We want a machine that prints murals straight onto upright indoor walls. The customer is a rental firm that hires to decorators and schools by the day, so it gets rolled over door sills, loaded into vans and set up by people with ten minutes' training. We plan 300 a year. In one set-up it should print a picture 2 m wide, from 350 mm above the floor up to 1.9 m, while working in a bay 3 m wide under a 3 m ceiling. Two people have to lift it, so 55 kg at most. It carries four colours, 80 ml each; count 0.4 kg of ink.

The print head is settled: a piezo head with a 25.4 mm swath, 0.14 mm nozzle pitch and a 42 V supply, which wants 3 to 10 mm between nozzles and wall. I need 8 square metres an hour at four passes, and neighbouring bands must join within one nozzle pitch. Walls lean up to 20 mm in a metre and can be 100 mm out over the whole picture. Floors can be 3 mm out across the machine's depth. There'll be children about: it mustn't tip when leaned 10 degrees toward the wall, the head mustn't drop when the power goes, and there has to be an emergency stop. Supply is 230 V through an ordinary C13 lead, 285 W at most.

Aim for 2,400 euros in parts and labour, without the head and its electronics. A small metalworking shop will make it. There's no money for moulds or dies, and their saw mitres no further than 45 degrees.

## Design

**What the wall and the floor ask**

The picture is 25.4 mm bands laid side by side. At four passes the machine steps 6.35 mm between strokes. A 1.55 m stroke at 500 mm/s, with 3 m/s² at its ends, takes 3.3 s, and a step takes 0.3 s. That gives about 10 m² an hour against the 8 asked, so 500 mm/s is the speed to design for.

The hard figure is 0.14 mm between bands, with the head up to 2 m above an uneven floor.

**Stand still and move a tower**

A cart that drives along the wall is the cheapest layout. On a 600 mm wheelbase, 1 mm of floor error moves the head over 3 mm at 1.9 m, so the bands would never join. A beam across the picture, raised on two masts, needs two tall guides kept in step, and 2.5 m of beam adds 3.4 kg to a lifted load of 3.7 kg.

So the frame stands still on braked castors. Two horizontal rails, 730 mm apart, carry a tower, and the head runs up its mast. Between bands the tower makes only a small step.

**Three stands, two stock sections**

Frame, column and mast are 50 x 25 slotted aluminium profile, with 25 x 25 for the cross members. It needs no dies of ours, and almost everything bolts to its slots.

The moving tower weighs about 27 kg, or 264 N. If one rail bore it all between stands 1,210 mm apart, it would sag 264 x 1210³ / (48 x 70,000 x 125,000) = 1.1 mm. With end stands only, the span doubles and the sag is eight times that. Hence a third stand in the middle. Each rail is two 1,250 mm lengths, joined there by a screwed hanger and lined up by 5 mm dowels in reamed cores.

The rails hang by hooked angles on blocks behind the posts, so a rail stays up before anyone screws it. The tower hangs on the wall side and pulls the upper rail toward the wall with an estimated 60 N. A post alone would bend almost 6 mm under that, so a strut ties each post to the front of its foot beam.

**Rollers on the bare rail**

Two 2.5 m precision guides would take a large share of the cost target. Each carriage instead has four turned acetal rollers, 30 mm across, above and below the rail. Their 5.9 mm ribs run in its 6.2 mm slots. The lower pair sits in a bar that is pushed up to take out play.

**Stepping both rails together**

Driving one rail only would leave the tower to twist on its rollers: 0.1 mm of play over their 122 mm spacing is about 1 mm at the top of the picture. So each rail has its own motor and home switch, which also squares the tower.

A rack would need over 2.2 m of teeth on each rail. An open T5 belt does the same work for less. It leaves the rail round two 30 mm idlers and wraps half of a 16-tooth wheel. Its ends lie in grooved shoes under steel clamps, and jack screws draw it to 80 N. The two strands put 160 N on a gearbox shaft rated for 200.

The pair of 5:1 geared steppers gives 83 N rated, and friction with 0.3 m/s² asks about 30. Gearbox backlash of 15 arcmin on a 12.7 mm radius is 0.055 mm, and the teeth add an estimated 0.04.

Without power these motors don't hold the tower, and its 27 kg would run along a tilted frame and crush a hand. So a 5.5 mm steel pin drops through the upper carriage's top bar and 11.5 mm into the core of the rail, with the tower in the middle of the frame, where the controller parks it. Were the frame stood on end, 264 N over the 10.5 mm from bar to slot floor would stress the pin to 170 MPa, under half of what its steel bears. To print, the pin stands in a second hole in the bar; if it is left in the rail, the motors stall at 167 N. A spare is to come with each machine, but isn't in the model yet.

**Lifting at 500 mm/s, and not dropping**

A screw with a 10 mm lead would have to turn at 3,000 rev/min, and a slender one 2.2 m long whips far below that. A 15 mm T5 belt drives the carriage directly, 80 mm a turn. Here precision pays, so the carriage runs on a 15 mm miniature profile rail.

Carriage, head and ink weigh 3.7 kg, or 36 N; with friction and acceleration the lift asks 58 N. The motor gives 0.95 N m / 12.7 mm, about 75 N rated. A power-off brake of 1.5 N m holds 118 N. Stopping takes 0.5² / (2 x 3) = 42 mm, so the limit switches stand 50 mm before the buffers.

**Following the wall**

The head slides 150 mm on a 12 mm profile rail, driven by a Tr8 x 2 screw that locks itself. The motor is set to 0.5 A, so that it stalls at about 120 N, which its bearings bear. Two ultrasonic sensors, above and below the head, measure the distance. A stainless shield stands 1.5 mm ahead of the nozzles and meets the wall first.

**Ink above the nozzles**

The tanks ride on the carriage, above the nozzles, so the dampers on the head have self-sealing valves. The tanks stand in a milled acetal tray without seams, which drains to a waste bottle. A gutter under the nozzles is emptied by a small pump. The same pump primes the head through a magnetic cap.

**Electronics on the tower**

With the box on the frame, every motor and head cable would need a second moving loop. On the tower, only the mains lead and USB trail behind. One drag chain serves the carriage, with a 48 mm radius, eight times its 6 mm cables.

Loaded to 200 W and 50 W at 88 % efficiency, the supplies take 284 W from the mains. The stop button drops two relays in series and cuts the brake's feed itself. Its lead has a plug that fits no other socket on the board, and the 42 V leads have plugs that don't fit the 24 V sockets.

**How the shop makes it**

At 300 a year, profile is sawn and drilled, precise pieces are milled from 6061, and covers and the box are laser-cut and folded. The two lead grips are printed in nylon. Corner brackets, castors, guides, pulleys and motors are bought.

The strut's long mitre is 69 degrees off square, beyond the saw, and is milled.

**Assembly and service**

The stands are built first, then the rails are hooked on. The tower is built complete, run on from the rails' end, and the lower roller bars are pushed up. Belts are threaded and tensioned last. Each travel drive comes off toward the wall with the tower still on its rails. The castor stems screw out by up to 6 mm to plumb the mast.

**Check against the brief**

- Picture: met. About 2.2 m wide between the switches for the 2 m asked, and from 288 to 2,188 mm above the floor for 350 to 1,900.
- Bay and ceiling: met. The moving tower sweeps about 2.62 m, and the top is at 2.55 m, each within 3 m.
- Mass: 49 kg estimated, to be weighed.
- Ink: met, four 80 ml tanks.
- Output: about 10 m² an hour by calculation, to be tested.
- Band joints: to be tested. Lost motion is about 0.1 mm at a rail, but opposite errors at the two rails grow 3.6 times at the top of the picture, to 0.36 mm against the 0.14 allowed. Printing always steps the same way, to keep the slack on one side; if it shifts all the same, each rail needs a scale to correct its motor. The free mast also bends sideways in a step and must settle.
- Wall: reach and speed met. The stroke is 150 mm for the 100 asked; 20 mm in a metre asks 10 mm/s of the slide's 20. Holding 3 to 10 mm at the nozzles is to be tested. It can't follow a sharp ledge within a band.
- Floor: to be tested, as the margin is thin. The tower's weight leans the mast toward the wall; correcting that takes about 2.3 mm of the wall-side stems, which leaves 3.7 for the 3 asked. If that falls short, the stems must be longer.
- Tipping: met by calculation, to be tested. The worst case has the head high and fully out, and the wall-side castors trailing inward. The tower's 27 kg then centre an estimated 77 mm inside those wheels and 1,040 mm up, and the frame's 22 kg 305 mm inside and 450 mm up. Together that is 179 mm inside and 775 mm up, so it tips at 13 degrees against the 10 asked.
- Head held without power, and emergency stop: met by the brake, with 118 N against 36 N, and relays, to be proved on each machine.
- Supply: 230 V and C14 inlet met; 285 W met by calculation, to be measured. With the 8.8 A that the 24 V supply can give and the 30 W that the head's board takes, the mains load is 274 W at the same efficiency.
- Cost: not costed; parts and labour must be added up against the 2,400 euros before release. Rollers on bare profile, belts, two stock sections and bought brackets serve it.

Transport is missed in part: the machine is too tall to pass a normal door or stand upright in most vans, and with a frame 2.5 m long, tilting doesn't help. Its tower must be taken off, with the vented tanks empty. For that the column must hook onto its two carriages and lock by hand, so that belts and drives stay on the rails; whether people with ten minutes' training manage that, and plumbing the mast on six castor stems, has to be tried. The leads to what stays there come apart at the travel motors' keyed sockets and at a plug in each home switch's lead. With the column off, the catch pin holds the upper carriage only, so the spare pin goes into the lower one, whose bar and rail have the same holes. Its 50 mm castors are to be tried on door sills.

Also open: the travel axis has no brake, so the tower can be pushed along once power is off, until each travel motor gets a power-off brake. The catch pin must be in whenever the machine is rolled, lifted or left alone. It pulls out by hand, so children are never left alone with the machine. Only its weight keeps it in the rail: whether it stays there over door sills has to be tried, and the frame is never laid down with the tower on. The pin must get a latch that children can't open; the model has none. The model that follows still lacks the hook-on column, and can't be released without it. The middle stand's clamp screws take only 1.5 N m, or about 1.5 kN each; at a friction of 0.15 the four hold 900 N against the tower's 264. The reset button's plug also fits the fan's and lamps' sockets, so stop and reset are tried after wiring, and it must get a connector of its own kind.

design.py (build123d, millimetres) builds the pieces and their assembly, and ends with product, the parts list, where each made piece names the folder of its shop programs. Part 1 of 4:

FILE: design.py
"""Vertical wall mural printer: a two-rail frame on castors, a travelling tower with a mast, and an inkjet head that runs up the mast.

x runs along the rails, y toward the wall, z up. Sizes of the tower count from the column's middle, those of the
lift carriage from the lower rear corner of its plate, those of the head from the front of its base.
"""

import math
from collections import defaultdict
from contextlib import contextmanager

from build123d import *


X, Y, Z = Vector(1, 0, 0), Vector(0, 1, 0), Vector(0, 0, 1)
PITCH = {3: 0.5, 4: 0.7, 5: 0.8, 10: 1.5}  # ISO metric coarse
CLEAR = {3: 3.4, 4: 4.5, 5: 5.5}
SINK = {3: 6.7, 4: 9, 5: 11.2}  # ISO 10642 heads
COUNTERBORE = {3: 6, 5: 9}  # ISO 4762 heads
LEAD_IN, EDGE = 0.4, 0.5
PLATE, STEEL_SHEET, ALLOY_SHEET = 3, 1.2, 1.5

# Slotted profile, 25 series, slot 6
CELL = 25
SLOT_AT = CELL / 2
SLOT_OPEN, SLOT_LIP, SLOT_WIDE, SLOT_WALL, SLOT_DEEP, SLOT_FLOOR = 6.2, 1.8, 12, 4.5, 7.5, 6
CORE, CORNER_VOID, CORNER_VOID_AT, PROFILE_CORNER = 4.2, 3.2, 9.3, 1.5
HOLLOW = [(4.7, 10.7), (4.7, 7.2), (7.3, 4.6)]  # a quarter of the middle void
HEAD_SUNK, END_THREAD = 9, 16
DOWEL, DOWEL_L, DOWEL_HOLE = 5, 30, 16  # in the rails' cores at the splice

# Stands
STAND_PITCH = 1210
FOOT_L, FOOT_FRONT, CASTOR_H = 650, -335, 70
FOOT_TOP = CASTOR_H + CELL
CASTOR_IN, CASTOR_STEM, CASTOR_TRAIL, CASTOR_WHEEL = 25, 10, 22, 50
CASTOR_STEM_L, CASTOR_HEX, CASTOR_LOCK, CASTOR_HOLE_DEEP = 25, (14, 3), (16, 5), 21  # to level the frame and plumb the mast, each stem screws out by up to 6 and is locked by its nut
CASTOR_TOP = CASTOR_H - CASTOR_LOCK[1]
CASTOR_AT = (CASTOR_IN, FOOT_L - CASTOR_IN)
CASTOR_TURNS = [(205, 100), (175, 170), (185, 120)]  # front and rear castor of each stand, degrees from +x
CASTOR_NUT_W, CASTOR_NUT_L, CASTOR_NUT_Z = 14, 24, (-3.5, 5.5)
RAIL_L, LOWER_RAIL, UPPER_RAIL = 1250, 205, 935
POST_Y = -32.5
POST_FRONT, POST_BACK = POST_Y - SLOT_AT, POST_Y + SLOT_AT
POST_L = UPPER_RAIL + 12 - FOOT_TOP
POST_ON_FOOT = POST_Y - FOOT_FRONT
STRUT_LEAN = 21
STRUT_RUN = POST_FRONT - FOOT_FRONT
STRUT_TOP = FOOT_TOP + STRUT_RUN / math.tan(math.radians(STRUT_LEAN))
STRUT_L = 805  # the long mitre ends in a land
KNEE_W, KNEE_R, KNEE_LONG, KNEE_LONG_HOLE = 48, 2, 60, 45
KNEE_SHORT, KNEE_SHORT_HOLE = 30, 18
STAND_GUSSET, STAND_GUSSET_HOLE, TOWER_GUSSET, TOWER_GUSSET_HOLE, GUSSET_T = 50, 32, 40, 28, 4
CAP_T = 3

# Blocks on the posts, and hangers on the rails that hook over them
END_BLOCK_L, SPLICE_L = 80, 136
HANGER_T, HANGER_LIP, BLOCK_T, BLOCK_LOW = 8, 4, 12, -33
BLOCK_TOP = CELL - HANGER_LIP
HOOK_T, HOOK_H, HOOK_PLAY = 2.5, 2.7, 0.2  # the hanger's lip drops into a rebate behind the block
HOOK_FACE, HOOK_TIP = POST_BACK + HOOK_T, BLOCK_TOP - HOOK_H
HANGER_SECTION = [(0, -CELL), (0, CELL), (POST_BACK, CELL), (POST_BACK, HOOK_TIP), (HOOK_FACE - EDGE, HOOK_TIP), (HOOK_FACE, HOOK_TIP + EDGE), (HOOK_FACE, BLOCK_TOP), (-HANGER_T, BLOCK_TOP), (-HANGER_T, -CELL)]
LOCK_Y = POST_BACK + 7
END_RAIL_SCREWS, SPLICE_RAIL_SCREWS = (-28, 28), (-55, -18, 18, 55)
END_LOCKS, SPLICE_LOCKS = (-28, 0, 28), (-54, -18, 18, 54)
BLOCK_SCREW_Z, BLOCK_GRIP = -8, 6
CLAMP_PLATE = (78, 44, 5)
CLAMP_PLATE_Z = -11
CLAMP_SCREWS = [(x, CLAMP_PLATE_Z + z) for x in (-31, 31) for z in (-12, 12)]

# Toothed belt T5, 15 wide
BELT_PITCH, BELT_W, BELT_BACK, BELT_TOOTH, BELT_ROOT, BELT_TIP, BELT_CORD = 5, 15, 1, 1.2, 2.65, 1.8, 0.42
PULLEY_TEETH, PULLEY_W, PULLEY_FLANGE, PULLEY_FLANGE_T = 16, 16, 30, 1  # on the lift and on both travel drives
TRAVEL_SHAFT_D, LIFT_SHAFT_D, SHAFT_FLAT = 8, 10, 0.5  # the motors' D shafts carry the pulleys and both strands' tension
PULLEY_R = PULLEY_TEETH * BELT_PITCH / (2 * math.pi)
PULLEY_BACK = PULLEY_R - BELT_CORD + BELT_BACK  # the radius of the belt's back
IDLER_D, IDLER_FLANGE = 30, 34  # the least plain idler for T5 with steel cords, on its teeth or its back
BUFFER_D, TRAVEL_BUFFER_D, BUFFER_T = 10, 8, 3

# Travel belt: its teeth face the rail, and six at each end lie in a shoe under the clamp. Jack screws in the rail's end plate draw it to 80 N
BELT_CLAMP_FACE, BELT_CLAMP_L, BELT_CLAMP_T, BELT_CLAMP_GRIP, BELT_PINCH = 1200, 42, 9, 3, 0.1
SHOE_T, SHOE_GROOVES, SHOE_GROOVE_DEEP = 3, 6, 1.3
SHOE_GRIP = SHOE_GROOVES * BELT_PITCH
BELT_CLAMP_SCREW = (SHOE_GRIP + BELT_CLAMP_L) / 2
TRAVEL_BELT_BACK = CELL + SHOE_T + BELT_BACK
TENSION_Z, TENSION_THREAD, END_PLATE_W = (-20.5, 20.5), 16, 39  # the clamp can be set over 10, two pitches
TENSION_Y = CELL + SHOE_T + BELT_CLAMP_T / 2

# Rail carriages
TOWER_X = 250
CARRIAGE_X, CARRIAGE_Y, CARRIAGE_T, CARRIAGE_HALF = (-25, 140), 30, 8, 66
CARRIAGE_BACK = CARRIAGE_Y + CARRIAGE_T
CARRIAGE_MID = sum(CARRIAGE_X) / 2
COLUMN_SCREWS = [(x, z) for x in (-SLOT_AT, SLOT_AT) for z in (-44, 44)]
ROLLER_D, ROLLER_W, ROLLER_RIB, ROLLER_RIB_W, ROLLER_AT = 30, 18, 2, 5.9, 61
ROLLER_Z = CELL + ROLLER_D / 2
BEARING_BORE, BEARING_D, BEARING_W, BEARING_SPLIT = 8, 16, 5, 10.6  # ball bearing 688
BEARING_SEAT, BEARING_SHOULDER = BEARING_D - 0.08, 14
BUSH_D, BUSH_BORE, BUSH_L = BEARING_BORE + 0.005, 5.1, ROLLER_W / 2  # seat k5; a wheel's two bushes meet, so that its axle screw loads no bearing
BUSH_FLANGE_D, BUSH_FLANGE_T, AXLE_HOLE = 10, 1, 5.3
BAR_W, BAR_GAP, BAR_SCREWS, BAR_SCREW_Z, BAR_SET, BAR_THREAD, AXLE_SUNK = 35, 3, (-12, 12), 47, 1.5, 14, 4
POCKET = (37, 20.1, 31)
CATCH_PIN, CATCH_HEAD, CATCH_HOLE, CATCH_BORES, CATCH_REST = (5.5, 60), (16, 10), (5.8, 20), (-30, 30), 30  # the pin locks the tower to the upper rail through the bar's first bore, and stands in the second to print
WHEEL_X, WHEEL_Y = 95, 62  # the belt leaves the rail round two idlers, and wraps half the wheel between them
WHEEL_IDLER_X, WHEEL_IDLER_Y = PULLEY_BACK + IDLER_D / 2, TRAVEL_BELT_BACK + IDLER_D / 2 - WHEEL_Y
WHEEL_WINDOW_X, WHEEL_WINDOW_H = WHEEL_X - 48, 20
SHELF_W, SHELF_L, SHELF_T = 44, 46, 8
SHELF_TOP = ROLLER_W / 2 + BUSH_FLANGE_T + SHELF_T - SLOT_AT
SHELF_EARS, SHELF_EAR_T, SHELF_SCREW = 90, 13, 39
NEMA17, NEMA17_HOLES, NEMA17_PILOT = 42.3, 31, 22
GEARBOX_L, TRAVEL_MOTOR_L, TRAVEL_SHAFT = 45, 60, 25
SENSOR_BODY, SENSOR_TAIL, SENSOR_SPOT, SENSOR_SPOT_D = (28, 12, 7), 8, 14, 8  # the spot on its top switches within 3.2 of steel; belt clamp, belt jaw and gap flag pass it at 1, 2.7 and 2
HOME_SENSOR = (135, 16)  # on each carriage, with its spot toward the rail, beyond the plate's end: it switches 6 before the buffer
LIMIT_BLOCK, LIMIT_BLOCK_Z, LIMIT_BLOCK_GRIP, FAR_SENSOR = (16, 11, 20), 39, 5, (10, -9)  # carries the switch for the other end on the column's side slot
CLIPS_Z, CLIP_OFFSET, CLIP_T, MOTOR_LEAD_D = (320, 580, 840), 10, 1.2, 6
TRAVEL_END = BELT_CLAMP_FACE - BUFFER_T
TRAVEL_RANGE = (-TRAVEL_END - CARRIAGE_X[0] - TOWER_X, TRAVEL_END - CARRIAGE_X[1] - TOWER_X)

# Ladder: column, cross members and mast
COLUMN_FOOT, COLUMN_TOP = LOWER_RAIL - CARRIAGE_HALF, 1450
COLUMN_BACK = CARRIAGE_BACK + CELL
RUNG_L, RUNG_Z = 255, (185, 365, 1270, 1375)
MAST_BACK = COLUMN_BACK + RUNG_L
MAST_Y, MAST_FRONT = MAST_BACK - CELL, MAST_BACK - 2 * CELL
MAST_FOOT, MAST_TOP = 130, 2530
GUIDE_Y = MAST_Y + SLOT_AT

# Lift drive
LIFT_STROKE = 2000
LIFT_GUIDE = dict(w=15, h=10, pitch=40, top=16, block_w=32, block_l=42.1, steel_l=26.7, holes=(20, 25), deep=4)  # miniature profile rail 15
LIFT_RAIL_L, LIFT_RAIL_FOOT, LIFT_RAIL_SCREW_PITCH = 2200, 150, 120
BELT_X, BELT_Y, PULLEY_Z, IDLER_Z = -28.5, MAST_FRONT - 30, 140, 2525
IDLER_BACK = IDLER_D / 2 + BELT_TOOTH + BELT_BACK
IDLER_Y = BELT_Y + PULLEY_BACK - IDLER_BACK  # the strand with the jaw runs parallel to the mast
PULLEY_OUT = 11  # from the motor's face to the belt's middle
NEMA23, NEMA23_HOLES, NEMA23_PILOT, NEMA23_FLANGE = 56.4, 47.14, 38.1, 5
LIFT_MOTOR_L, LIFT_SHAFT, BRAKE_L, ENCODER_L = 76, 21, 29, 16  # brake and encoder lengthen the motor by 45 behind the lower carriage
NECK, NECK_X = 12, -SLOT_AT - 6
MOTOR_PLATE_T, MOTOR_PLATE_HALF, MOTOR_NECK_TOP, MOTOR_NECK_SCREWS = 8, 30, 85, (50, 75)
MOTOR_PLATE_X, BELT_WAY = BELT_X + PULLEY_OUT - MOTOR_PLATE_T, (30, 5.5)  # the belt leaves the bore through a groove of this width and depth
MOTOR_NECK_W = NECK_X + NECK - MOTOR_PLATE_X
IDLER_NECK_FOOT, IDLER_NECK_SCREWS, IDLER_ARM = -75, (-62, -32), 11
JACK_GAP, JACK_T, JACK_AT, JACK_LUG = 4, 8, 17.5, 24  # the jack screw stands on the web behind the mast's front core
STOP_SIZE, STOP_GRIP = (24, 14, 20), 6
LIMITS_Z, SLOT_COVER_Z = (304, 2236), (1490, 2170)  # each limit switches 50 before its buffer, and 500 mm/s is lost in 42; to park, the carriage creeps on

# Lift carriage
LIFT_AT = (-CELL - LIFT_GUIDE["top"], 60, 175)
LIFT_T, LIFT_L, LIFT_H, EAR_L, EAR_H = 6, 328, 125, 114, 165
LIFT_GUIDE_Y, LIFT_BLOCKS_Z, SCREW_SUNK = GUIDE_Y - LIFT_AT[1], (25, 100), 3.2
LIFT_BLOCK_SCREWS = [(LIFT_GUIDE_Y + a * LIFT_GUIDE["holes"][1] / 2, z + b * LIFT_GUIDE["holes"][0] / 2) for z in LIFT_BLOCKS_Z for a in (-1, 1) for b in (-1, 1)]
JAW_Y, JAW_Z = BELT_Y + PULLEY_BACK - LIFT_AT[1], 95
JAW_W, JAW_T, JAW_H, JAW_CAP_T, JAW_HEEL, JAW_SCREW_X = 35, 7, 60, 7, 20.5, 26
JAW_MOUNTS, JAW_SCREWS, JAW_STEP = (-15, 15), (-20, 20), BELT_BACK
JAW_GROOVE, JAW_GROOVE_DEEP, JAW_GROOVES = 3, 2.1, 12  # six teeth of each belt end
LEAD_HOLE, LEAD_HOLE_D = (108, 61), 18
HEAD_BOARD, HEAD_BOARD_AT, HEAD_BOARD_HOLES, SPACER_L, BOARD_T = (64, 100), (38, 63), (54, 90), 5, 1.6
BOARD_COVER_DEEP, BOARD_COVER_L, BOARD_COVER_SCREWS = 33, 76, (40, 95)
HOLDER_W, HOLDER_H, HOLDER_SCREW_Z = 63, 63, 152
TANK, TANK_PITCH, TANK_CAP_X, TANK_BARB_X = (54, 24, 80), 26, 11, -16
TANKS_Y = [EAR_L / 2 + TANK_PITCH * (k - 1.5) for k in range(4)]
BOTTLE_AT, BOTTLE_D, BOTTLE_H, BOTTLE_NECK = (-29, 285, -25), 34, 80, 18
BOTTLE_SCREWS, BOTTLE_TUBES = [(BOTTLE_AT[1] + y, 10) for y in (-10, 10)], (-4, 4)
DRIP_TRAY, DRIP_TRAY_WALL, DRIP_TRAY_FLOOR, DRIP_TRAY_DRAIN = (59, 110, 12), 1.5, 4, -23  # under the tanks
TANK_Z = LIFT_H + ALLOY_SHEET + DRIP_TRAY_FLOOR
PUMP_Y, PUMP_HEAD, PUMP_MOTOR, PUMP_HOLES, PUMP_EAR_T = -49, (32, 21), (27.7, 42), 48.5, 2  # on the bottle's bracket, from the bottle
PUMP_PORTS, PUMP_PORT_Z, PUMP_PORT_L = (-6, 6), 10, 23
BRACKET_LEFT, BRACKET_END, BRACKET_UPRIGHT = -19, -80, (-21, 42)
LEAD_POST, LEAD_POST_AT, LEAD_POST_EAR = (23, 8, 34), (82, 34), (3, 9)
LEAD_POST_SCREWS = [way * (LEAD_POST[2] + LEAD_POST_EAR[1]) / 2 for way in (-1, 1)]
LEAD_OUT, LEADS_Z, RIBBONS_Z = SPACER_L + BOARD_T + 4.5, (47, 33, 27, 21), (40, 39)  # where the head board's leads run: gap switch, upper sensor, pointer, lower sensor

# Gap axis
GAP_RANGE = (-60, 90)
GAP_GUIDE = dict(w=12, h=8, pitch=25, top=13, block_w=27, block_l=45.4, steel_l=32.4, holes=(20, 20), deep=3.5)  # miniature profile rail 12
GAP_RAIL_L, GAP_RAIL_Z = 195, 62
GAP_RAIL_Y = LIFT_L - 1 - GAP_RAIL_L / 2
GAP_RAIL_SCREWS = [(GAP_RAIL_Y + GAP_GUIDE["pitch"] * (k - 3.5), GAP_RAIL_Z) for k in range(8)]
GAP_AXIS, GAP_MOTOR_Y, GAP_MOTOR_L, GAP_SCREW_L, GAP_LEAD = (-28, 101), 122, 40, 200, 2
GAP_BRACKET_T, GAP_BRACKET_SCREWS = 8, (61, 75)
GAP_STOP_SCREWS, GAP_SENSOR = (-14, 14), (134, 37)
FLAG, FLAG_AT, FLAG_SCREWS = (20, 28, 4), (25, -32), [(-5, -9), (5, -9)]
SLIDE_AT = (-LIFT_T - GAP_GUIDE["top"], GAP_MOTOR_Y + GAP_BRACKET_T - GAP_RANGE[0], GAP_RAIL_Z)
SLIDE_T, SLIDE_L, SLIDE_Z = 6, 150, (-54, 17)
SLIDE_BLOCK_Y = LIFT_L - GAP_GUIDE["block_l"] / 2 - GAP_RANGE[1] - SLIDE_AT[1]
SLIDE_BLOCK_SCREWS = [(SLIDE_BLOCK_Y + a * GAP_GUIDE["holes"][0] / 2, b * GAP_GUIDE["holes"][1] / 2) for a in (-1, 1) for b in (-1, 1)]
NUT_AXIS = (GAP_AXIS[0] - SLIDE_AT[0], GAP_AXIS[1] - SLIDE_AT[2])
NUT_BLOCK_Y, NUT_BLOCK_T, NUT_BLOCK_HALF, NUT_BLOCK_SCREWS = 12, 12, 12, (-22, 0)
NUT_FLANGE, NUT_FLANGE_T, NUT_BARREL, NUT_L, NUT_CIRCLE = 22, 3.5, 10.2, 15, 16  # flanged nut Tr8 x 2

# Head
BASE_T, BASE_HALF, BASE_L, BASE_LEFT, BASE_RIGHT, BASE_STEP = 6, 36, 145, -40, 48, -59
HEAD_AT = (-SLIDE_T - BASE_RIGHT, 220, -45)  # on the slide
BASE_SLIDE_SCREWS, FRONT_COVER_SCREWS, REAR_COVER_SCREWS, FACE_SCREWS = (-135, -110, -85), (-45, -14), (-130, -100, -72), (-22, 22)
FACE_T, FACE_FOOT, FACE_TOP, FACE_CHAMFER, NOZZLE_Z, BEZEL = 11, -BASE_T - 2, 91.5, 0.8, 46, (44, 54)
WINDOW = (BEZEL[0] + 0.5, BEZEL[1] + 0.5, 3.5)
HEAD_SCREWS, HEAD_THREAD = [(-26, 33), (26, 33), (0, -35)], 5
HEAD_DEEP, HEAD_FLANGE, NOZZLE_OUT, RIBBONS_X = 30, (62, 80, 6), 10.5, (-9, 9)
DAMPER, DAMPERS_X = (9, 55, 30), [11 * (k - 1.5) for k in range(4)]
DAMPER_HOLDER_Y, DAMPER_HOLDER_SCREWS = -HEAD_DEEP - DAMPER[1], [(-15, -13), (15, -13)]
FRONT_COVER_TOP, REAR_COVER_TOP, COVER_LIP, SHORT_LEG = FACE_TOP + ALLOY_SHEET, 101, 14, 72
GUARD, GUARD_Y, GUARD_SCREWS = (56, 40, 32), -38, [(-16, -6), (16, -6)]
SONAR_AT, POINTER_AT, SONAR_L, POINTER_L = (11, 17), (-15, 17), 38, 32
DRAIN, DRAIN_D, GUTTER_DEEP, GUTTER_R = (29.5, 3.5), 3.9, 3, 2.5  # the drain is tight on its tube
GUTTER = [DRAIN, (20, 20), (-20, 20), (-20, 14)]  # the middles of its round corners
O_RING, O_RING_PATH, O_RING_GROOVE = 1.5, (50, 60, 6.5), (2, 1.15)  # between the head's flange and the face
SHIELD_T, SHIELD_LEG, SHIELD_SCREWS = 1, 11, (-10, 10)  # its front stands 1.5 ahead of the nozzles
SHIELD_FRONT = FACE_T + SHIELD_T
NOZZLE_CAP, CAP_POCKET, CAP_POCKET_DEEP, CAP_SEAL = (72, 92, 5), (54, 64, 6), 2, (3, 3)  # the seal's width and free height
MAGNET, MAGNETS, MAGNET_PLAY, CAP_OFF = (10, 3), (48, 78), 0.1, 30
COMB_T, COMB_SCREWS, COMB_SLIT, RIBBON_SLOT = 5, (-20, 20), 2, 17
TUBE_D, LEAD_D, RIBBON_T = 4, 3, 1
RIBBON_Z = NOZZLE_Z + BEZEL[1] / 2 + 3
SENSOR_LEADS = [(SONAR_AT[0], FRONT_COVER_TOP + SONAR_AT[1]), (POINTER_AT[0], FRONT_COVER_TOP + POINTER_AT[1]), (-SONAR_AT[0], -BASE_T - SONAR_AT[1])]

# The drag chain hangs from a trough between column and mast. Its three cables bend on 8 diameters
CHAIN_W, CHAIN_H, CHAIN_ROOM, CHAIN_R, CHAIN_PITCH, CHAIN_BAR = 27, 15, (20, 10), 48, 20, 8
CHAIN_X, CHAIN_FIXED_Y, CHAIN_LOOP_Z, CHAIN_TOP, CHAIN_FOOT = -20.5, 92, 180, 1300, 218
CHAIN_MOVING_Y = CHAIN_FIXED_Y + 2 * CHAIN_R
CHAIN_D, CHAIN_CABLES = 6, (-6.5, 0, 6.5)
END_LINK, END_LINK_FLOOR, END_LINK_CLAMP, END_LINK_SCREWS = 30, 4.5, 5, [(-3.25, -12), (3.25, -23)]  # the screws count across the chain, and from its end
ANCHOR_AT = (CHAIN_MOVING_Y + CHAIN_H / 2 - LIFT_AT[1], CHAIN_FOOT - END_LINK / 2 - LIFT_AT[2])  # on the lift plate
ANCHOR_L, ANCHOR_H, ANCHOR_SCREWS = 47, 35, (-38, -23)
TROUGH_W, TROUGH_Z, TROUGH_LEGS, TROUGH_SCREW = 37, (215, 1310), (14, 40), 30
TROUGH_Y = CHAIN_FIXED_Y - CHAIN_H / 2 - STEEL_SHEET

# Electronics box and console; their places count (y, z) from the box's middle
BOX_W, BOX_DEEP, BOX_Y = 205, 50, 212.5
BOX_H, BOX_Z = RUNG_Z[2] - RUNG_Z[1] - CELL, (RUNG_Z[1] + RUNG_Z[2]) / 2
TRAY_W, TRAY_DEEP = BOX_W - 2 * STEEL_SHEET, BOX_DEEP - STEEL_SHEET - 1.5
BOX_MOUNTS, COVER_SCREW_X = (-60, 30), 36
COVER_PLAY, FINGER_LIP, FINGER_LIP_AT = 1, (40, 14), -72  # at each end of the cover
COVER_SCREWS = [(1, z) for z in (-400, -200, 0, 200, 400)] + [(-1, z) for z in (-400, -120, 150)]
FAN_AT, FAN, FAN_T, FAN_HOLES, FAN_BORE = (0, 372), 80, 25, 71.5, 76
VENTS = [-370 + 14 * k for k in range(14)]
MOTOR_SUPPLY, MOTOR_SUPPLY_AT, MOTOR_SUPPLY_HOLES = (115, 215, 30), (-12, -285), (50, 150)
HEAD_SUPPLY, HEAD_SUPPLY_AT, HEAD_SUPPLY_HOLES = (99, 82, 30), (-12, -112), (55, 0)
LIFT_DRIVER, LIFT_DRIVER_AT = (118, 75, 34), (-12, -22)
SMALL_DRIVER, SMALL_DRIVERS_AT = (92, 56, 21), [(-12, z) for z in (52, 116, 180)]
INTERFACE, INTERFACE_AT, INTERFACE_HOLES = (170, 70), (-3, 252), [(-80, -30), (-80, 30), (0, -5), (80, -30), (80, 30)]
MAIN_BOARD, MAIN_BOARD_AT, MAIN_BOARD_HOLES, STANDOFF_L = (150, 120), (0, 360), (140, 110), 6
EARTH_AT, COVER_EARTH, CONSOLE_EARTH, LOCK_WASHER_T, TERMINAL_T = (-91, -165), (-85, -230), (-6, 28), 0.5, 0.8
CLINCH_HOLE = 4.2  # for M3 clinch nuts and standoffs
GLAND_X, CHAIN_GLANDS, TOP_GLAND, FOOT_GLANDS = 36, (-36, -12, 12), 50, (-38, -14, 10, 34, 58, 82)
GLAND_HOLE = 12.2
CONSOLE_X, CONSOLE_Z, CONSOLE_FACE = (26, 72), (1002, 1257), COLUMN_BACK
CONSOLE_W, CONSOLE_H = CONSOLE_X[1] - CONSOLE_X[0], CONSOLE_Z[1] - CONSOLE_Z[0]
CONSOLE_DEEP = BOX_Y - TRAY_W / 2 - CONSOLE_FACE
CONSOLE_MID = (sum(CONSOLE_X) / 2, sum(CONSOLE_Z) / 2)
LEAD_WINDOW, LEAD_WINDOW_AT = (206, 18, 4), (CONSOLE_MID[1] - BOX_Z - 6, 38)  # from the console into the box
# on the console's face: across and up from its middle
CONSOLE_POSTS, LAMPS, INLET_AT, STOP_AT, USB_AT, RESET_AT = [(-12, -117), (-12, 117)], [(0, 97), (0, 70)], (0, 36), (0, -18), (0, -55), (0, -86)
INLET_CUTOUT = (27.5, 47.5)  # IEC 60320 C14 inlet with switch and fuse
CONSOLE_GLANDS, CONSOLE_GLAND_DEEP, HOME_GLAND = (-104, -82), 33, (3, 15)
# the interface board's sockets, from its middle
SOCKETS = {
    "lift step": (-66, -28), "gap step": (-51, -28), "lower step": (-36, -28), "upper step": (-21, -28),
    "upper power": (-7, -28), "lower power": (4, -28), "gap power": (15, -28), "lift power": (26, -28),
    "24 V": (78, -17), "brake": (78, -2), "encoder": (78, 13), "low limit": (69, 2), "high limit": (69, 14),
    "stop": (-78, -15), "reset": (-78, -3), "ready lamp": (-78, 7), "power lamp": (-78, 17),
    "upper home": (-66, 27), "lower home": (-53, 27), "far limit": (-40, 27), "main bus": (-10, 27),
    "carriage": (20, 27), "fan": (32, 27), "main power": (44, 27), "head": (56.5, 27), "42 V": (68.5, 27),
}
STOP_SOCKET_PITCH = 2  # JST PH, the only one on the board, so that the stop button's lead fits nowhere else
HEAD_SOCKET_PITCH = 5  # JST NV, for 42 V only, so that it can't be swapped with 24 V


# ---------------------------------------------------------------- features that many pieces share


def at(x=0, y=0, z=0, up=Z, along=None):
    """A place whose z axis is up and whose x axis is along."""
    return Location(Plane((x, y, z), x_dir=along or (Y if abs(up.X) > 0.9 else X), z_dir=up))


def grid(size, middle=(0, 0)):
    return sorted({(middle[0] + a * size[0] / 2, middle[1] + b * size[1] / 2) for a in (-1, 1) for b in (-1, 1)})


def brick(xs, ys, zs, mode=Mode.ADD):
    with Locations((sum(xs) / 2, sum(ys) / 2, sum(zs) / 2)):
        Box(abs(xs[1] - xs[0]), abs(ys[1] - ys[0]), abs(zs[1] - zs[0]), mode=mode)


def pegs(points, up, d, length, mode=Mode.ADD):
    with Locations(*[at(*p, up=up) for p in points]):
        Cylinder(d / 2, length, align=(Align.CENTER, Align.CENTER, Align.MIN), mode=mode)


def holes(points, up, d, depth):
    """Holes into the face that looks toward up."""
    pegs(points, -up, d, depth, Mode.SUBTRACT)


def cones(points, up, d, depth, tip=0):
    with Locations(*[at(*p, up=-up) for p in points]):
        Cone(d / 2, tip / 2, depth, align=(Align.CENTER, Align.CENTER, Align.MIN), mode=Mode.SUBTRACT)


def countersunk(points, up, m, depth):
    holes(points, up, CLEAR[m], depth)
    cones(points, up, SINK[m], (SINK[m] - CLEAR[m]) / 2, CLEAR[m])


def counterbored(points, up, m, depth, sunk):
    holes(points, up, CLEAR[m], depth)
    holes(points, up, COUNTERBORE[m], sunk)


def blind_tapped(points, up, m, depth):
    core, drilled = m - PITCH[m], depth + 2 * PITCH[m]
    holes(points, up, m, depth)
    holes(points, up, core, drilled)
    cones([Vector(p) - up * drilled for p in points], up, core, 0.3 * core)


def pilot_bore(point, up, d, depth):
    """A bore that centres a boss, with its lead-in."""
    holes([point], up, d, depth)
    cones([point], up, d + 2 * LEAD_IN, LEAD_IN, d)


def outline(plane, corners):
    """A sketch through corners (u, v) or (u, v, radius)."""
    area = sum(a[0] * b[1] - b[0] * a[1] for a, b in zip(corners, corners[1:] + corners[:1]))
    with BuildSketch() as sketch:
        Polygon(*[c[:2] for c in (corners if area > 0 else corners[::-1])], align=None)
        for u, v, r in (c for c in corners if len(c) == 3):
            fillet(sketch.vertices().sort_by_distance((u, v, 0))[0], r)
    return plane * sketch.sketch


def hexagon(across, z=0):
    with BuildSketch(Plane.XY.offset(z)) as sketch:
        RegularPolygon(across / 2, 6, major_radius=False)
    return sketch.sketch


def pan(length, width, t, walls):
    """Sheet with its outside on z = 0 and the named edges folded up to a height, on an inner radius of t, with corner reliefs."""
    sides = {"+x": (0, length, width, "-y", "+y"), "+y": (90, width, length, "+x", "-x"), "-x": (180, length, width, "+y", "-y"), "-y": (270, width, length, "-x", "+x")}
    inset = {side: 2 * t * (side in walls) for side in sides}
    with BuildPart() as sheet:
        brick((inset["-x"] - length / 2, length / 2 - inset["+x"]), (inset["-y"] - width / 2, width / 2 - inset["+y"]), (0, t))
        for side, high in walls.items():
            turn, across, span, before, after = sides[side]
            edge, first, last = across / 2, before in walls, after in walls
            with BuildPart(mode=Mode.PRIVATE) as wall:
                with BuildSketch(Plane.XZ.offset(span / 2 - 3 * t * first)):
                    with Locations((edge - 2 * t, 2 * t)):
                        Circle(2 * t)
                        Circle(t, mode=Mode.SUBTRACT)
                        Rectangle(2 * t, 2 * t, align=(Align.MIN, Align.MAX), mode=Mode.INTERSECT)
                extrude(amount=3 * t * (first + last) - span)
                brick((edge - t, edge), ((t + 0.3) * first - span / 2, span / 2 - (t + 0.3) * last), (2 * t, high))
            add(Rot(0, 0, turn) * wall.part)
            if last:
                with Locations(Rot(0, 0, turn) * Pos(edge - 2.5 * t, span / 2 - 2.5 * t, t / 2)):
                    Box(t, t, t, mode=Mode.SUBTRACT)
    return sheet.part


def profile_section(cells):
    """25 x 25 or 50 x 25 slotted profile."""
    half = [(SLOT_OPEN / 2, SLOT_AT), (SLOT_OPEN / 2, SLOT_AT - SLOT_LIP), (SLOT_WIDE / 2, SLOT_AT - SLOT_LIP), (SLOT_WIDE / 2, SLOT_AT - SLOT_WALL), (SLOT_FLOOR / 2, SLOT_AT - SLOT_DEEP)]
    slot = outline(Plane.XY, half + [(-x, y) for x, y in half[::-1]])
    middles = [CELL * (k - (cells - 1) / 2) for k in range(cells)]
    with BuildSketch() as section:
        RectangleRounded(cells * CELL, CELL, PROFILE_CORNER)
        for x, turn in [(x, a) for x in middles for a in (0, 180)] + [(middles[0], 90), (middles[-1], -90)]:
            add(Pos(x, 0) * Rot(0, 0, turn) * slot, mode=Mode.SUBTRACT)
        with Locations(*[(x, 0) for x in middles]):
            Circle(CORE / 2, mode=Mode.SUBTRACT)
        with GridLocations(2 * (middles[-1] + CORNER_VOID_AT), 2 * CORNER_VOID_AT, 2, 2):
            Circle(CORNER_VOID / 2, mode=Mode.SUBTRACT)
        if cells == 2:
            side = HOLLOW + [(x, -y) for x, y in HOLLOW[::-1]]
            add(outline(Plane.XY, side + [(-x, y) for x, y in side[::-1]]), mode=Mode.SUBTRACT)
    return section.sketch


# ---------------------------------------------------------------- frame


def make_rail():
    """Its cores are tapped for the end plate at z = 0, and reamed for the dowels at the splice. The catch pin drops through the upper slot's floor."""
    with BuildPart() as rail:
        extrude(profile_section(2), RAIL_L)
        holes([(x, 0, 0) for x in (-SLOT_AT, SLOT_AT)], -Z, 5, END_THREAD)
        for x in (-SLOT_AT, SLOT_AT):
            pilot_bore((x, 0, RAIL_L), Z, DOWEL, DOWEL_HOLE)
        holes([(CELL, 0, RAIL_L - CARRIAGE_MID - CATCH_BORES[0])], X, *CATCH_HOLE)  # with the column in the middle of the frame
    return rail.part


def make_rail_end_plate():
    """Closes the rail and carries the belt's jack screws; x and y are the rail's y and z."""
    with BuildPart() as plate:
        with BuildSketch():
            RectangleRounded(END_PLATE_W, 2 * CELL, PROFILE_CORNER, align=(Align.MIN, Align.CENTER))
            with Locations((SLOT_AT, -SLOT_AT), (SLOT_AT, SLOT_AT)):
                Circle(CLEAR[5] / 2, mode=Mode.SUBTRACT)
            with Locations(*[(TENSION_Y, z) for z in TENSION_Z]):
                Circle(CLEAR[4] / 2, mode=Mode.SUBTRACT)
        extrude(amount=PLATE)
    return plate.part


def make_post():
    with BuildPart() as post:
        extrude(profile_section(2), POST_L)
        holes([(x, 0, 0) for x in (-SLOT_AT, SLOT_AT)], -Z, 5, END_THREAD)
    return post.part


def make_foot_beam():
    """Along z from the operator's end; +y is its underside."""
    with BuildPart() as foot:
        extrude(profile_section(2), FOOT_L)
        holes([(x, 0, 0) for x in (-SLOT_AT, SLOT_AT)], -Z, 5, END_THREAD)
        counterbored([(x, SLOT_AT, POST_ON_FOOT) for x in (-SLOT_AT, SLOT_AT)], Y, 5, CELL, HEAD_SUNK)
        holes([(0, SLOT_AT, z) for z in CASTOR_AT], Y, CASTOR_STEM + 0.5, CASTOR_HOLE_DEEP)
    return foot.part


def make_strut():
    """Along z; its outer face is -y. It stands on the foot beam and leans on the post."""
    s, c = math.sin(math.radians(STRUT_LEAN)), math.cos(math.radians(STRUT_LEAN))
    with BuildPart() as strut:
        extrude(profile_section(2), STRUT_L)
        split(bisect_by=Plane((0, -SLOT_AT, 0), z_dir=(0, -s, c)))
        split(bisect_by=Plane((0, -SLOT_AT, STRUT_RUN / s), z_dir=(0, -c, -s)))
    return strut.part


def knee(short, short_hole, angle):
    """A plate whose face on z = 0 turns up by angle at the origin; the long leg lies on the strut."""
    s, c, mitre = math.sin(math.radians(angle)), math.cos(math.radians(angle)), PLATE * math.tan(math.radians(angle / 2))
    under, over = (KNEE_R + PLATE, KNEE_R) if angle > 0 else (KNEE_R, KNEE_R + PLATE)
    side = [(-short, 0), (0, 0, under), (KNEE_LONG * c, KNEE_LONG * s), (KNEE_LONG * c - PLATE * s, KNEE_LONG * s + PLATE * c), (-mitre, PLATE, over), (-short, PLATE)]
    with BuildPart() as plate:
        extrude(outline(Plane.YZ, side), KNEE_W / 2, both=True)
        fillet([e for e in plate.edges() if abs(e.length - PLATE) < 0.01 and e.geom_type == GeomType.LINE], 2)
        holes([(x, -short_hole, 0) for x in (-SLOT_AT, SLOT_AT)], -Z, CLEAR[5], PLATE)
        holes([(x, KNEE_LONG_HOLE * c, KNEE_LONG_HOLE * s) for x in (-SLOT_AT, SLOT_AT)], Vector(0, s, -c), CLEAR[5], PLATE)
    return plate.part


def make_strut_top_plate():
    return knee(KNEE_SHORT, KNEE_SHORT_HOLE, STRUT_LEAN)


def make_strut_foot_plate():
    return knee(CELL, SLOT_AT, -STRUT_LEAN)


def make_castor_nut():
    """Slides into the foot beam's middle void and bears on its slopes"""
    half, (low, top) = CASTOR_NUT_W / 2, CASTOR_NUT_Z
    with BuildPart() as nut:
        brick((-half, half), (-CASTOR_NUT_L / 2, CASTOR_NUT_L / 2), CASTOR_NUT_Z)
        chamfer(nut.edges().filter_by(Axis.Y).group_by(Axis.Z)[-1], half + top - sum(HOLLOW[-1]))
        holes([(0, 0, top)], Z, CASTOR_STEM, top - low)
    return nut.part


def hanger(length, rail_screws, locks):
    """Its origin lies on the rail's face, at the rail's middle height."""
    with BuildPart() as part:
        extrude(outline(Plane.YZ, HANGER_SECTION), length / 2, both=True)
        countersunk([(x, -HANGER_T, z) for x in rail_screws for z in (-SLOT_AT, SLOT_AT)], -Y, 5, HANGER_T)
        holes([(x, LOCK_Y, CELL) for x in locks], Z, CLEAR[5], HANGER_LIP)
    return part.part


def make_end_hanger():
    return hanger(END_BLOCK_L, END_RAIL_SCREWS, END_LOCKS)


def make_splice_hanger():
    return hanger(SPLICE_L, SPLICE_RAIL_SCREWS, SPLICE_LOCKS)


def post_block(length, locks):
    """Its origin lies on the post's wall face, at the rail's middle height."""
    with BuildPart() as block:
        extrude(outline(Plane.XZ, [(-length / 2, BLOCK_LOW, 4), (length / 2, BLOCK_LOW, 4), (length / 2, BLOCK_TOP), (-length / 2, BLOCK_TOP)]), -BLOCK_T)
        brick((-length / 2, length / 2), (0, HOOK_T + HOOK_PLAY), (HOOK_TIP - EDGE, BLOCK_TOP), Mode.SUBTRACT)
        blind_tapped([(x, LOCK_Y - POST_BACK, BLOCK_TOP) for x in locks], Z, 5, 14)
    return block.part


def make_end_block():
    with BuildPart() as block:
        add(post_block(END_BLOCK_L, END_LOCKS))
        counterbored([(x, BLOCK_T, BLOCK_SCREW_Z) for x in (-SLOT_AT, SLOT_AT)], Y, 5, BLOCK_T, BLOCK_T - BLOCK_GRIP)
    return block.part


def make_middle_block():
    with BuildPart() as block:
        add(post_block(SPLICE_L, SPLICE_LOCKS))
        holes([(x, 0, z) for x, z in CLAMP_SCREWS], -Y, 5, BLOCK_T)
    return block.part


def make_clamp_plate():
    with BuildPart() as plate:
        with BuildSketch():
            RectangleRounded(*CLAMP_PLATE[:2], 3)
            with Locations(*[(x, z - CLAMP_PLATE_Z) for x, z in CLAMP_SCREWS], (-SLOT_AT, 0), (SLOT_AT, 0)):
                Circle(CLEAR[5] / 2, mode=Mode.SUBTRACT)
        extrude(amount=CLAMP_PLATE[2])
    return plate.part


def make_belt_shoe():
    """Lies on the rail's wall face, x outward from its inner end. The belt's last teeth stand in its grooves."""
    with BuildPart() as shoe:
        brick((0, BELT_CLAMP_L), (-CELL, CELL), (0, SHOE_T))
        with BuildSketch(Plane.XY.offset(SHOE_T)):
            with Locations(*[(BELT_PITCH * (k + 0.5), 0) for k in range(SHOE_GROOVES)]):
                Rectangle(JAW_GROOVE, 2 * CELL)
        extrude(amount=-SHOE_GROOVE_DEEP, mode=Mode.SUBTRACT)
        holes([(BELT_CLAMP_SCREW, y, SHOE_T) for y in (-SLOT_AT, SLOT_AT)], Z, CLEAR[5], SHOE_T)
    return shoe.part


def make_belt_clamp():
    """Its heel stands on the shoe, beyond the belt's end, and its nose keeps the teeth in their grooves. It is the tower's end stop and the switches' target."""
    with BuildPart() as clamp:
        brick((0, BELT_CLAMP_L), (-CELL, CELL), (0, BELT_CLAMP_T))
        brick((0, SHOE_GRIP), (-CELL, CELL), (0, BELT_BACK - BELT_PINCH), Mode.SUBTRACT)
        counterbored([(BELT_CLAMP_SCREW, y, BELT_CLAMP_T) for y in (-SLOT_AT, SLOT_AT)], Z, 5, BELT_CLAMP_T, BELT_CLAMP_T - BELT_CLAMP_GRIP)
        blind_tapped([(BELT_CLAMP_L, y, BELT_CLAMP_T / 2) for y in TENSION_Z], X, 4, TENSION_THREAD)
    return clamp.part


# ---------------------------------------------------------------- rail carriages


def make_carriage_plate():
    """Its origin lies on the rail side, at the column's middle and the rail's middle height."""
    with BuildPart() as plate:
        with BuildSketch(Plane.XZ):
            with Locations((CARRIAGE_MID, 0)):
                RectangleRounded(CARRIAGE_X[1] - CARRIAGE_X[0], 2 * CARRIAGE_HALF, 2)
            with Locations((WHEEL_WINDOW_X, -SLOT_AT)):  # for the belt and its idlers; open at the plate's end
                RectangleRounded(CARRIAGE_X[1], WHEEL_WINDOW_H, 3.5, align=(Align.MIN, Align.CENTER), mode=Mode.SUBTRACT)
            with Locations(*[(CARRIAGE_MID + x, -BAR_SCREW_Z) for x in BAR_SCREWS]):  # the lower bar is pushed up to take out play
                SlotCenterToCenter(2 * BAR_SET, CLEAR[5], rotation=90, mode=Mode.SUBTRACT)
        extrude(amount=-CARRIAGE_T)
        holes([(CARRIAGE_MID + x, 0, BAR_SCREW_Z) for x in BAR_SCREWS], -Y, CLEAR[5], CARRIAGE_T)
        countersunk([(x, 0, z) for x, z in COLUMN_SCREWS], -Y, 5, CARRIAGE_T)
        holes([(WHEEL_X + x, 0, SHELF_TOP - SHELF_T / 2) for x in (-SHELF_SCREW, SHELF_SCREW)], -Y, 4, CARRIAGE_T)
        holes([(HOME_SENSOR[0], 0, HOME_SENSOR[1])], -Y, 3, CARRIAGE_T)
    return plate.part


def make_roller_bar():
    """Its origin lies midway between the two rollers' middles; -z faces the rail."""
    half, low = (CARRIAGE_X[1] - CARRIAGE_X[0]) / 2, BAR_GAP - ROLLER_D / 2
    axles = [(x, -BAR_W / 2, 0) for x in (-ROLLER_AT, ROLLER_AT)]
    with BuildPart() as bar:
        brick((-half, half), (-BAR_W / 2, BAR_W / 2), (low, CARRIAGE_HALF - ROLLER_Z))
        fillet(bar.edges().filter_by(Axis.Z), 2)
        with BuildSketch(Plane.XY.offset(low)):
            with GridLocations(2 * ROLLER_AT, 1, 2, 1):
                RectangleRounded(*POCKET[:2], 4.5)
        extrude(amount=POCKET[2], mode=Mode.SUBTRACT)
        holes(axles, -Y, 5, BAR_W)
        holes(axles, -Y, AXLE_HOLE, BAR_W / 2)
        holes(axles, -Y, COUNTERBORE[5], AXLE_SUNK)
        blind_tapped([(x, BAR_W / 2, BAR_SCREW_Z - ROLLER_Z) for x in BAR_SCREWS], Y, 5, BAR_THREAD)
        for x, deep in zip(CATCH_BORES, (CARRIAGE_HALF - ROLLER_Z - low, CATCH_REST)):  # the catch pin's way to the rail, and its rest
            holes([(x, 0, CARRIAGE_HALF - ROLLER_Z)], Z, CATCH_HOLE[0], deep)
    return bar.part


def make_catch_pin():
    """Its head bears on z = 0 when it locks the tower to the rail."""
    with BuildPart() as pin:
        pegs([(0, 0, 0)], -Z, *CATCH_PIN)
        chamfer(pin.edges().sort_by(Axis.Z)[0], 1)
        pegs([(0, 0, 0)], Z, *CATCH_HEAD)
        chamfer(pin.edges().sort_by(Axis.Z)[-1], 1)
    return pin.part


def on_two_bearings(rim):
    """A wheel about z with a pressed seat for a 688 bearing in each side. rim: (r, z) from its middle to one side."""
    seat, side = BEARING_SEAT / 2, ROLLER_W / 2
    half = rim + [(seat + LEAD_IN, side), (seat, side - LEAD_IN), (seat, side - BEARING_W), (BEARING_SHOULDER / 2, side - BEARING_W)]
    with BuildPart() as wheel:
        revolve(outline(Plane.XZ, half + [(r, -z) for r, z in half[::-1]]), Axis.Z)
    return wheel.part


def make_roller():
    """Its rib runs in the rail's slot."""
    r, rib, side = ROLLER_D / 2, ROLLER_RIB_W / 2, ROLLER_W / 2
    return on_two_bearings([(r + ROLLER_RIB, rib - EDGE), (r + ROLLER_RIB - EDGE, rib), (r, rib), (r, side - EDGE), (r - EDGE, side)])


def make_bearing_bush():
    """Pressed into a bearing's bore; its flange is the thrust washer."""
    r, bore, end = BUSH_D / 2, BUSH_BORE / 2, -BUSH_L
    with BuildPart() as bush:
        revolve(outline(Plane.XZ, [(bore, end), (r - LEAD_IN, end), (r, end + LEAD_IN), (r, 0), (BUSH_FLANGE_D / 2, 0), (BUSH_FLANGE_D / 2, BUSH_FLANGE_T), (bore, BUSH_FLANGE_T)]), Axis.Z)
    return bush.part


def make_motor_shelf():
    """Its origin is the gearbox's axis, on the seat. It carries wheel and idlers, so the belt's tension stays within it. Its ears are screwed from the wall side, so the drive comes off with the tower on its rails."""
    rear = CARRIAGE_BACK - WHEEL_Y
    half = [(SHELF_EARS / 2, rear), (SHELF_EARS / 2, rear + SHELF_EAR_T), (SHELF_W / 2, rear + SHELF_EAR_T, 3.5), (SHELF_W / 2, rear + SHELF_L, 4)]
    with BuildPart() as shelf:
        extrude(outline(Plane.XY, half + [(-x, *rest) for x, *rest in half[::-1]]), -SHELF_T)
        pilot_bore((0, 0, 0), Z, NEMA17_PILOT + 0.1, SHELF_T)
        counterbored([(x, y, -SHELF_T) for x, y in grid((NEMA17_HOLES, NEMA17_HOLES))], -Z, 3, SHELF_T, SCREW_SUNK)
        holes([(x, rear, -SHELF_T / 2) for x in (-SHELF_SCREW, SHELF_SCREW)], -Y, CLEAR[4], SHELF_EAR_T)
        holes([(x, WHEEL_IDLER_Y, 0) for x in (-WHEEL_IDLER_X, WHEEL_IDLER_X)], Z, 5, SHELF_T)
    return shelf.part


def make_limit_block():
    """Stands on the column's side slot, which runs along x; z is outward, and the switch lies on its face at -y."""
    high, wide, long = LIMIT_BLOCK
    with BuildPart() as block:
        brick((wide / 2 - long, wide / 2), (-wide / 2, wide / 2), (0, high))
        counterbored([(0, 0, high)], Z, 3, high, high - LIMIT_BLOCK_GRIP)
        holes([(FAR_SENSOR[1], -wide / 2, FAR_SENSOR[0])], -Y, 3, wide)
    return block.part


# ---------------------------------------------------------------- ladder and lift drive


def make_column():
    with BuildPart() as column:
        extrude(profile_section(2), COLUMN_TOP - COLUMN_FOOT)
        counterbored([(SLOT_AT, -SLOT_AT, z - COLUMN_FOOT) for z in RUNG_Z], -Y, 5, CELL, HEAD_SUNK)
    return column.part


def make_mast():
    with BuildPart() as mast:
        extrude(profile_section(2), MAST_TOP - MAST_FOOT)
    return mast.part


def make_cross_member():
    with BuildPart() as rung:
        extrude(profile_section(1), RUNG_L)
        holes([(0, 0, 0)], -Z, 5, END_THREAD)
        counterbored([(SLOT_AT, 0, RUNG_L - CELL + z) for z in (-SLOT_AT, SLOT_AT)], X, 5, CELL, HEAD_SUNK)
    return rung.part

def make_lift_motor_plate():
    """Its origin is the motor's axis, on the belt side; the neck's edge lies on the mast."""
    h = MOTOR_PLATE_HALF
    with BuildPart() as plate:
        extrude(outline(Plane.YZ, [(-h, -h, 3), (h, -h), (h, MOTOR_NECK_TOP), (h - NECK, MOTOR_NECK_TOP), (h - NECK, h + 8, 6), (-h, h + 8, 3)]), MOTOR_NECK_W)
        brick((MOTOR_PLATE_T, MOTOR_NECK_W), (-h, h), (-h, h), Mode.SUBTRACT)
        brick((0, BELT_WAY[1]), (-BELT_WAY[0] / 2, BELT_WAY[0] / 2), (0, MOTOR_NECK_TOP), Mode.SUBTRACT)
        pilot_bore((MOTOR_PLATE_T, 0, 0), X, NEMA23_PILOT + 0.1, MOTOR_PLATE_T)
        holes([(0, y, z) for y, z in grid((NEMA23_HOLES, NEMA23_HOLES))], -X, 5, MOTOR_PLATE_T)
        holes([(MOTOR_NECK_W - NECK / 2, h, z) for z in MOTOR_NECK_SCREWS], Y, CLEAR[5], NECK)
    return plate.part


def make_idler_block():
    """Its origin is the idler's axis, on the belt side. A jack screw on the mast's end lifts it to tension the belt."""
    face, low = MAST_FRONT - IDLER_Y, MAST_TOP - IDLER_Z + JACK_GAP
    side = [(-IDLER_ARM, -IDLER_ARM, 8), (face - NECK, -IDLER_ARM, 6), (face - NECK, IDLER_NECK_FOOT), (face, IDLER_NECK_FOOT), (face, low, 3.5), (face + JACK_LUG, low), (face + JACK_LUG, low + JACK_T), (-IDLER_ARM, low + JACK_T, 8)]
    with BuildPart() as block:
        extrude(outline(Plane.YZ, side), NECK)
        holes([(0, 0, 0)], -X, 5, NECK)
        holes([(NECK / 2, face, z) for z in IDLER_NECK_SCREWS], Y, CLEAR[5], NECK)
        holes([(NECK / 2, face + JACK_AT, low + JACK_T)], Z, 5, JACK_T)
    return block.part


def make_idler():
    side = ROLLER_W / 2
    return on_two_bearings([(IDLER_D / 2, PULLEY_W / 2), (IDLER_FLANGE / 2, PULLEY_W / 2), (IDLER_FLANGE / 2, side)])


def make_lift_stop():
    """Stands on a slot of the mast, z outward. The lower one stops the lift plate, the upper one the belt jaw."""
    high, wide, long = STOP_SIZE
    with BuildPart() as stop:
        brick((-long / 2, long / 2), (-wide / 2, wide / 2), (0, high))
        counterbored([(0, 0, high)], Z, 5, high, high - STOP_GRIP)
    return stop.part


# ---------------------------------------------------------------- lift carriage and head


def make_lift_plate():
    outer = -LIFT_T
    with BuildPart() as plate:
        extrude(outline(Plane.YZ, [(0, 0, 2), (LIFT_L, 0, 2), (LIFT_L, LIFT_H, 2), (EAR_L, LIFT_H, 6), (EAR_L, EAR_H, 4), (0, EAR_H, 4)]), -LIFT_T)
        counterbored([(outer, y, z) for y, z in LIFT_BLOCK_SCREWS], -X, 3, LIFT_T, SCREW_SUNK)
        countersunk([(outer, JAW_Y + JAW_T / 2, JAW_Z + z) for z in JAW_MOUNTS], -X, 3, LIFT_T)
        countersunk([(0, GAP_MOTOR_Y + GAP_BRACKET_T / 2, z) for z in GAP_BRACKET_SCREWS], X, 4, LIFT_T)
        small = GAP_RAIL_SCREWS + BOTTLE_SCREWS + grid(HEAD_BOARD_HOLES, HEAD_BOARD_AT) + [GAP_SENSOR, (TANKS_Y[0], HOLDER_SCREW_Z), (TANKS_Y[-1], HOLDER_SCREW_Z)] + [(LEAD_POST_AT[0], LEAD_POST_AT[1] + z) for z in LEAD_POST_SCREWS]
        holes([(0, y, z) for y, z in small], X, 3, LIFT_T)
        holes([(0, ANCHOR_AT[0] + y, ANCHOR_AT[1]) for y in ANCHOR_SCREWS], X, 4, LIFT_T)
        holes([(0, *LEAD_HOLE)], X, LEAD_HOLE_D, LIFT_T)
        blind_tapped([(outer / 2, 0, z) for z in BOARD_COVER_SCREWS], -Y, 3, 7)
        blind_tapped([(outer / 2, HEAD_BOARD_AT[0], 0)], -Z, 3, 7)
        blind_tapped([(outer / 2, LIFT_L, GAP_RAIL_Z + z) for z in GAP_STOP_SCREWS], Y, 3, 7)
    return plate.part


def make_belt_jaw():
    """The belt's back lies on y = 0, the lift plate on x = 0. It is of steel, for the limit switches to sense."""
    with BuildPart() as jaw:
        brick((0, JAW_W), (0, JAW_T), (-JAW_H / 2, JAW_H / 2))
        holes([(JAW_SCREW_X, 0, z) for z in JAW_SCREWS], -Y, 3, JAW_T)
        blind_tapped([(0, JAW_T / 2, z) for z in JAW_MOUNTS], -X, 3, 8)
    return jaw.part


def make_belt_jaw_cap():
    """Its ribs stand between the belt's teeth."""
    with BuildPart() as cap:
        brick((1, JAW_W), (-JAW_CAP_T, 0), (-JAW_H / 2, JAW_H / 2))
        brick((1, JAW_HEEL), (-JAW_STEP, 0), (-JAW_H / 2, JAW_H / 2), Mode.SUBTRACT)
        with BuildSketch(Plane.XZ):
            with Locations((JAW_HEEL / 2 - 1, 0)):
                with GridLocations(1, BELT_PITCH, 1, JAW_GROOVES):
                    SlotCenterToCenter(JAW_HEEL + 2, JAW_GROOVE)
        extrude(amount=JAW_GROOVE_DEEP, mode=Mode.SUBTRACT)
        holes([(JAW_SCREW_X, 0, z) for z in JAW_SCREWS], Y, CLEAR[3], JAW_CAP_T)
    return cap.part


def make_gap_motor_bracket():
    """Its origin is the motor's axis, on the seat; it is also the slide's rear stop."""
    edge, half, low = -LIFT_T - GAP_AXIS[0], 23, GAP_BRACKET_SCREWS[0] - 8 - GAP_AXIS[1]
    with BuildPart() as bracket:
        extrude(outline(Plane.XZ, [(edge, low), (edge, half), (-half, half, 4), (-half, -half, 4), (0, low, 4)]), -GAP_BRACKET_T)
        pilot_bore((0, 0, 0), -Y, NEMA17_PILOT + 0.1, GAP_BRACKET_T)
        holes([(x, 0, z) for x, z in grid((NEMA17_HOLES, NEMA17_HOLES))], -Y, CLEAR[3], GAP_BRACKET_T)
        blind_tapped([(edge, GAP_BRACKET_T / 2, z - GAP_AXIS[1]) for z in GAP_BRACKET_SCREWS], X, 4, 12)
    return bracket.part


def make_gap_stop():
    """On the lift plate's end; its origin lies between the screws."""
    with BuildPart() as stop:
        extrude(outline(Plane.XY, [(-15, -20, 2), (6, -20, 2), (6, 20, 2), (-15, 20, 2)]), PLATE)
        holes([(0, y, PLATE) for y in GAP_STOP_SCREWS], Z, CLEAR[3], PLATE)
    return stop.part


def make_gap_flag():
    """The steel target of the gap's home switch; x and y are the slide's y and z."""
    with BuildPart() as flag:
        with BuildSketch():
            RectangleRounded(*FLAG[:2], 2)
            with Locations(*FLAG_SCREWS):
                Circle(CLEAR[3] / 2, mode=Mode.SUBTRACT)
        extrude(amount=FLAG[2])
    return flag.part


def make_slide_plate():
    low, high = SLIDE_Z
    with BuildPart() as plate:
        extrude(outline(Plane.YZ, [(0, low, 3), (SLIDE_L, low, 3), (SLIDE_L, low + 20, 3), (60, high, 3), (0, high, 3)]), -SLIDE_T)
        counterbored([(-SLIDE_T, y, z) for y, z in SLIDE_BLOCK_SCREWS], -X, 3, SLIDE_T, SCREW_SUNK)
        countersunk([(0, HEAD_AT[1] + y, HEAD_AT[2] - BASE_T / 2) for y in BASE_SLIDE_SCREWS], X, 3, SLIDE_T)
        holes([(0, NUT_BLOCK_Y + NUT_BLOCK_T / 2, z) for z in NUT_BLOCK_SCREWS], X, 4, SLIDE_T)
        holes([(0, FLAG_AT[0] + y, FLAG_AT[1] + z) for y, z in FLAG_SCREWS], X, 3, SLIDE_T)
    return plate.part


def make_nut_block():
    """Its origin is the screw's axis, on the seat of the nut's flange."""
    h, side, step, low = NUT_BLOCK_HALF, -SLIDE_T - NUT_AXIS[0], SLIDE_Z[1] + 4 - NUT_AXIS[1], NUT_BLOCK_SCREWS[0] - 7 - NUT_AXIS[1]
    with BuildPart() as block:
        extrude(outline(Plane.XZ, [(-h, low, 2), (side, low), (side, step, 3.5), (h, step, 2), (h, h, 2), (-h, h, 2)]), -NUT_BLOCK_T)
        pilot_bore((0, 0, 0), -Y, NUT_BARREL + 0.1, NUT_BLOCK_T)
        holes([(x, 0, z) for x, z in grid((NUT_CIRCLE / math.sqrt(2),) * 2)], -Y, 3, NUT_BLOCK_T)
        holes([(-h, NUT_BLOCK_T / 2, z - NUT_AXIS[1]) for z in NUT_BLOCK_SCREWS], -X, CLEAR[4], h + side)
    return block.part


def make_head_base():
    mid, step = -BASE_T / 2, SLIDE_L - HEAD_AT[1]
    plan = [(BASE_LEFT, -BASE_L), (BASE_RIGHT, -BASE_L), (BASE_RIGHT, step), (BASE_HALF, step, 3.5), (BASE_HALF, 0), (-BASE_HALF, 0), (-BASE_HALF, BASE_STEP - 4, 3.5), (BASE_LEFT, BASE_STEP - 4)]
    with BuildPart() as base:
        extrude(outline(Plane.XY, plan), -BASE_T)
        holes([(x, GUARD_Y + y, 0) for x, y in GUARD_SCREWS] + [(x, DAMPER_HOLDER_Y + y, 0) for x, y in DAMPER_HOLDER_SCREWS], Z, 3, BASE_T)
        blind_tapped([(BASE_RIGHT, y, mid) for y in BASE_SLIDE_SCREWS], X, 3, 8)
        blind_tapped([(BASE_HALF, y, mid) for y in FRONT_COVER_SCREWS], X, 3, 6)
        blind_tapped([(-BASE_HALF, y, mid) for y in FRONT_COVER_SCREWS] + [(BASE_LEFT, y, mid) for y in REAR_COVER_SCREWS], -X, 3, 6)
        blind_tapped([(x, 0, mid) for x in FACE_SCREWS], Y, 3, 8)
        blind_tapped([(x, -BASE_L, mid) for x in COMB_SCREWS], -Y, 3, 8)
    return base.part


def rim(size, inner, outer):
    """A band along a rounded rectangle, from so far inside it to so far outside."""
    wide, high, corner = size
    with BuildSketch() as band:
        RectangleRounded(wide + 2 * outer, high + 2 * outer, corner + outer)
        RectangleRounded(wide - 2 * inner, high - 2 * inner, corner - inner, mode=Mode.SUBTRACT)
    return band.sketch
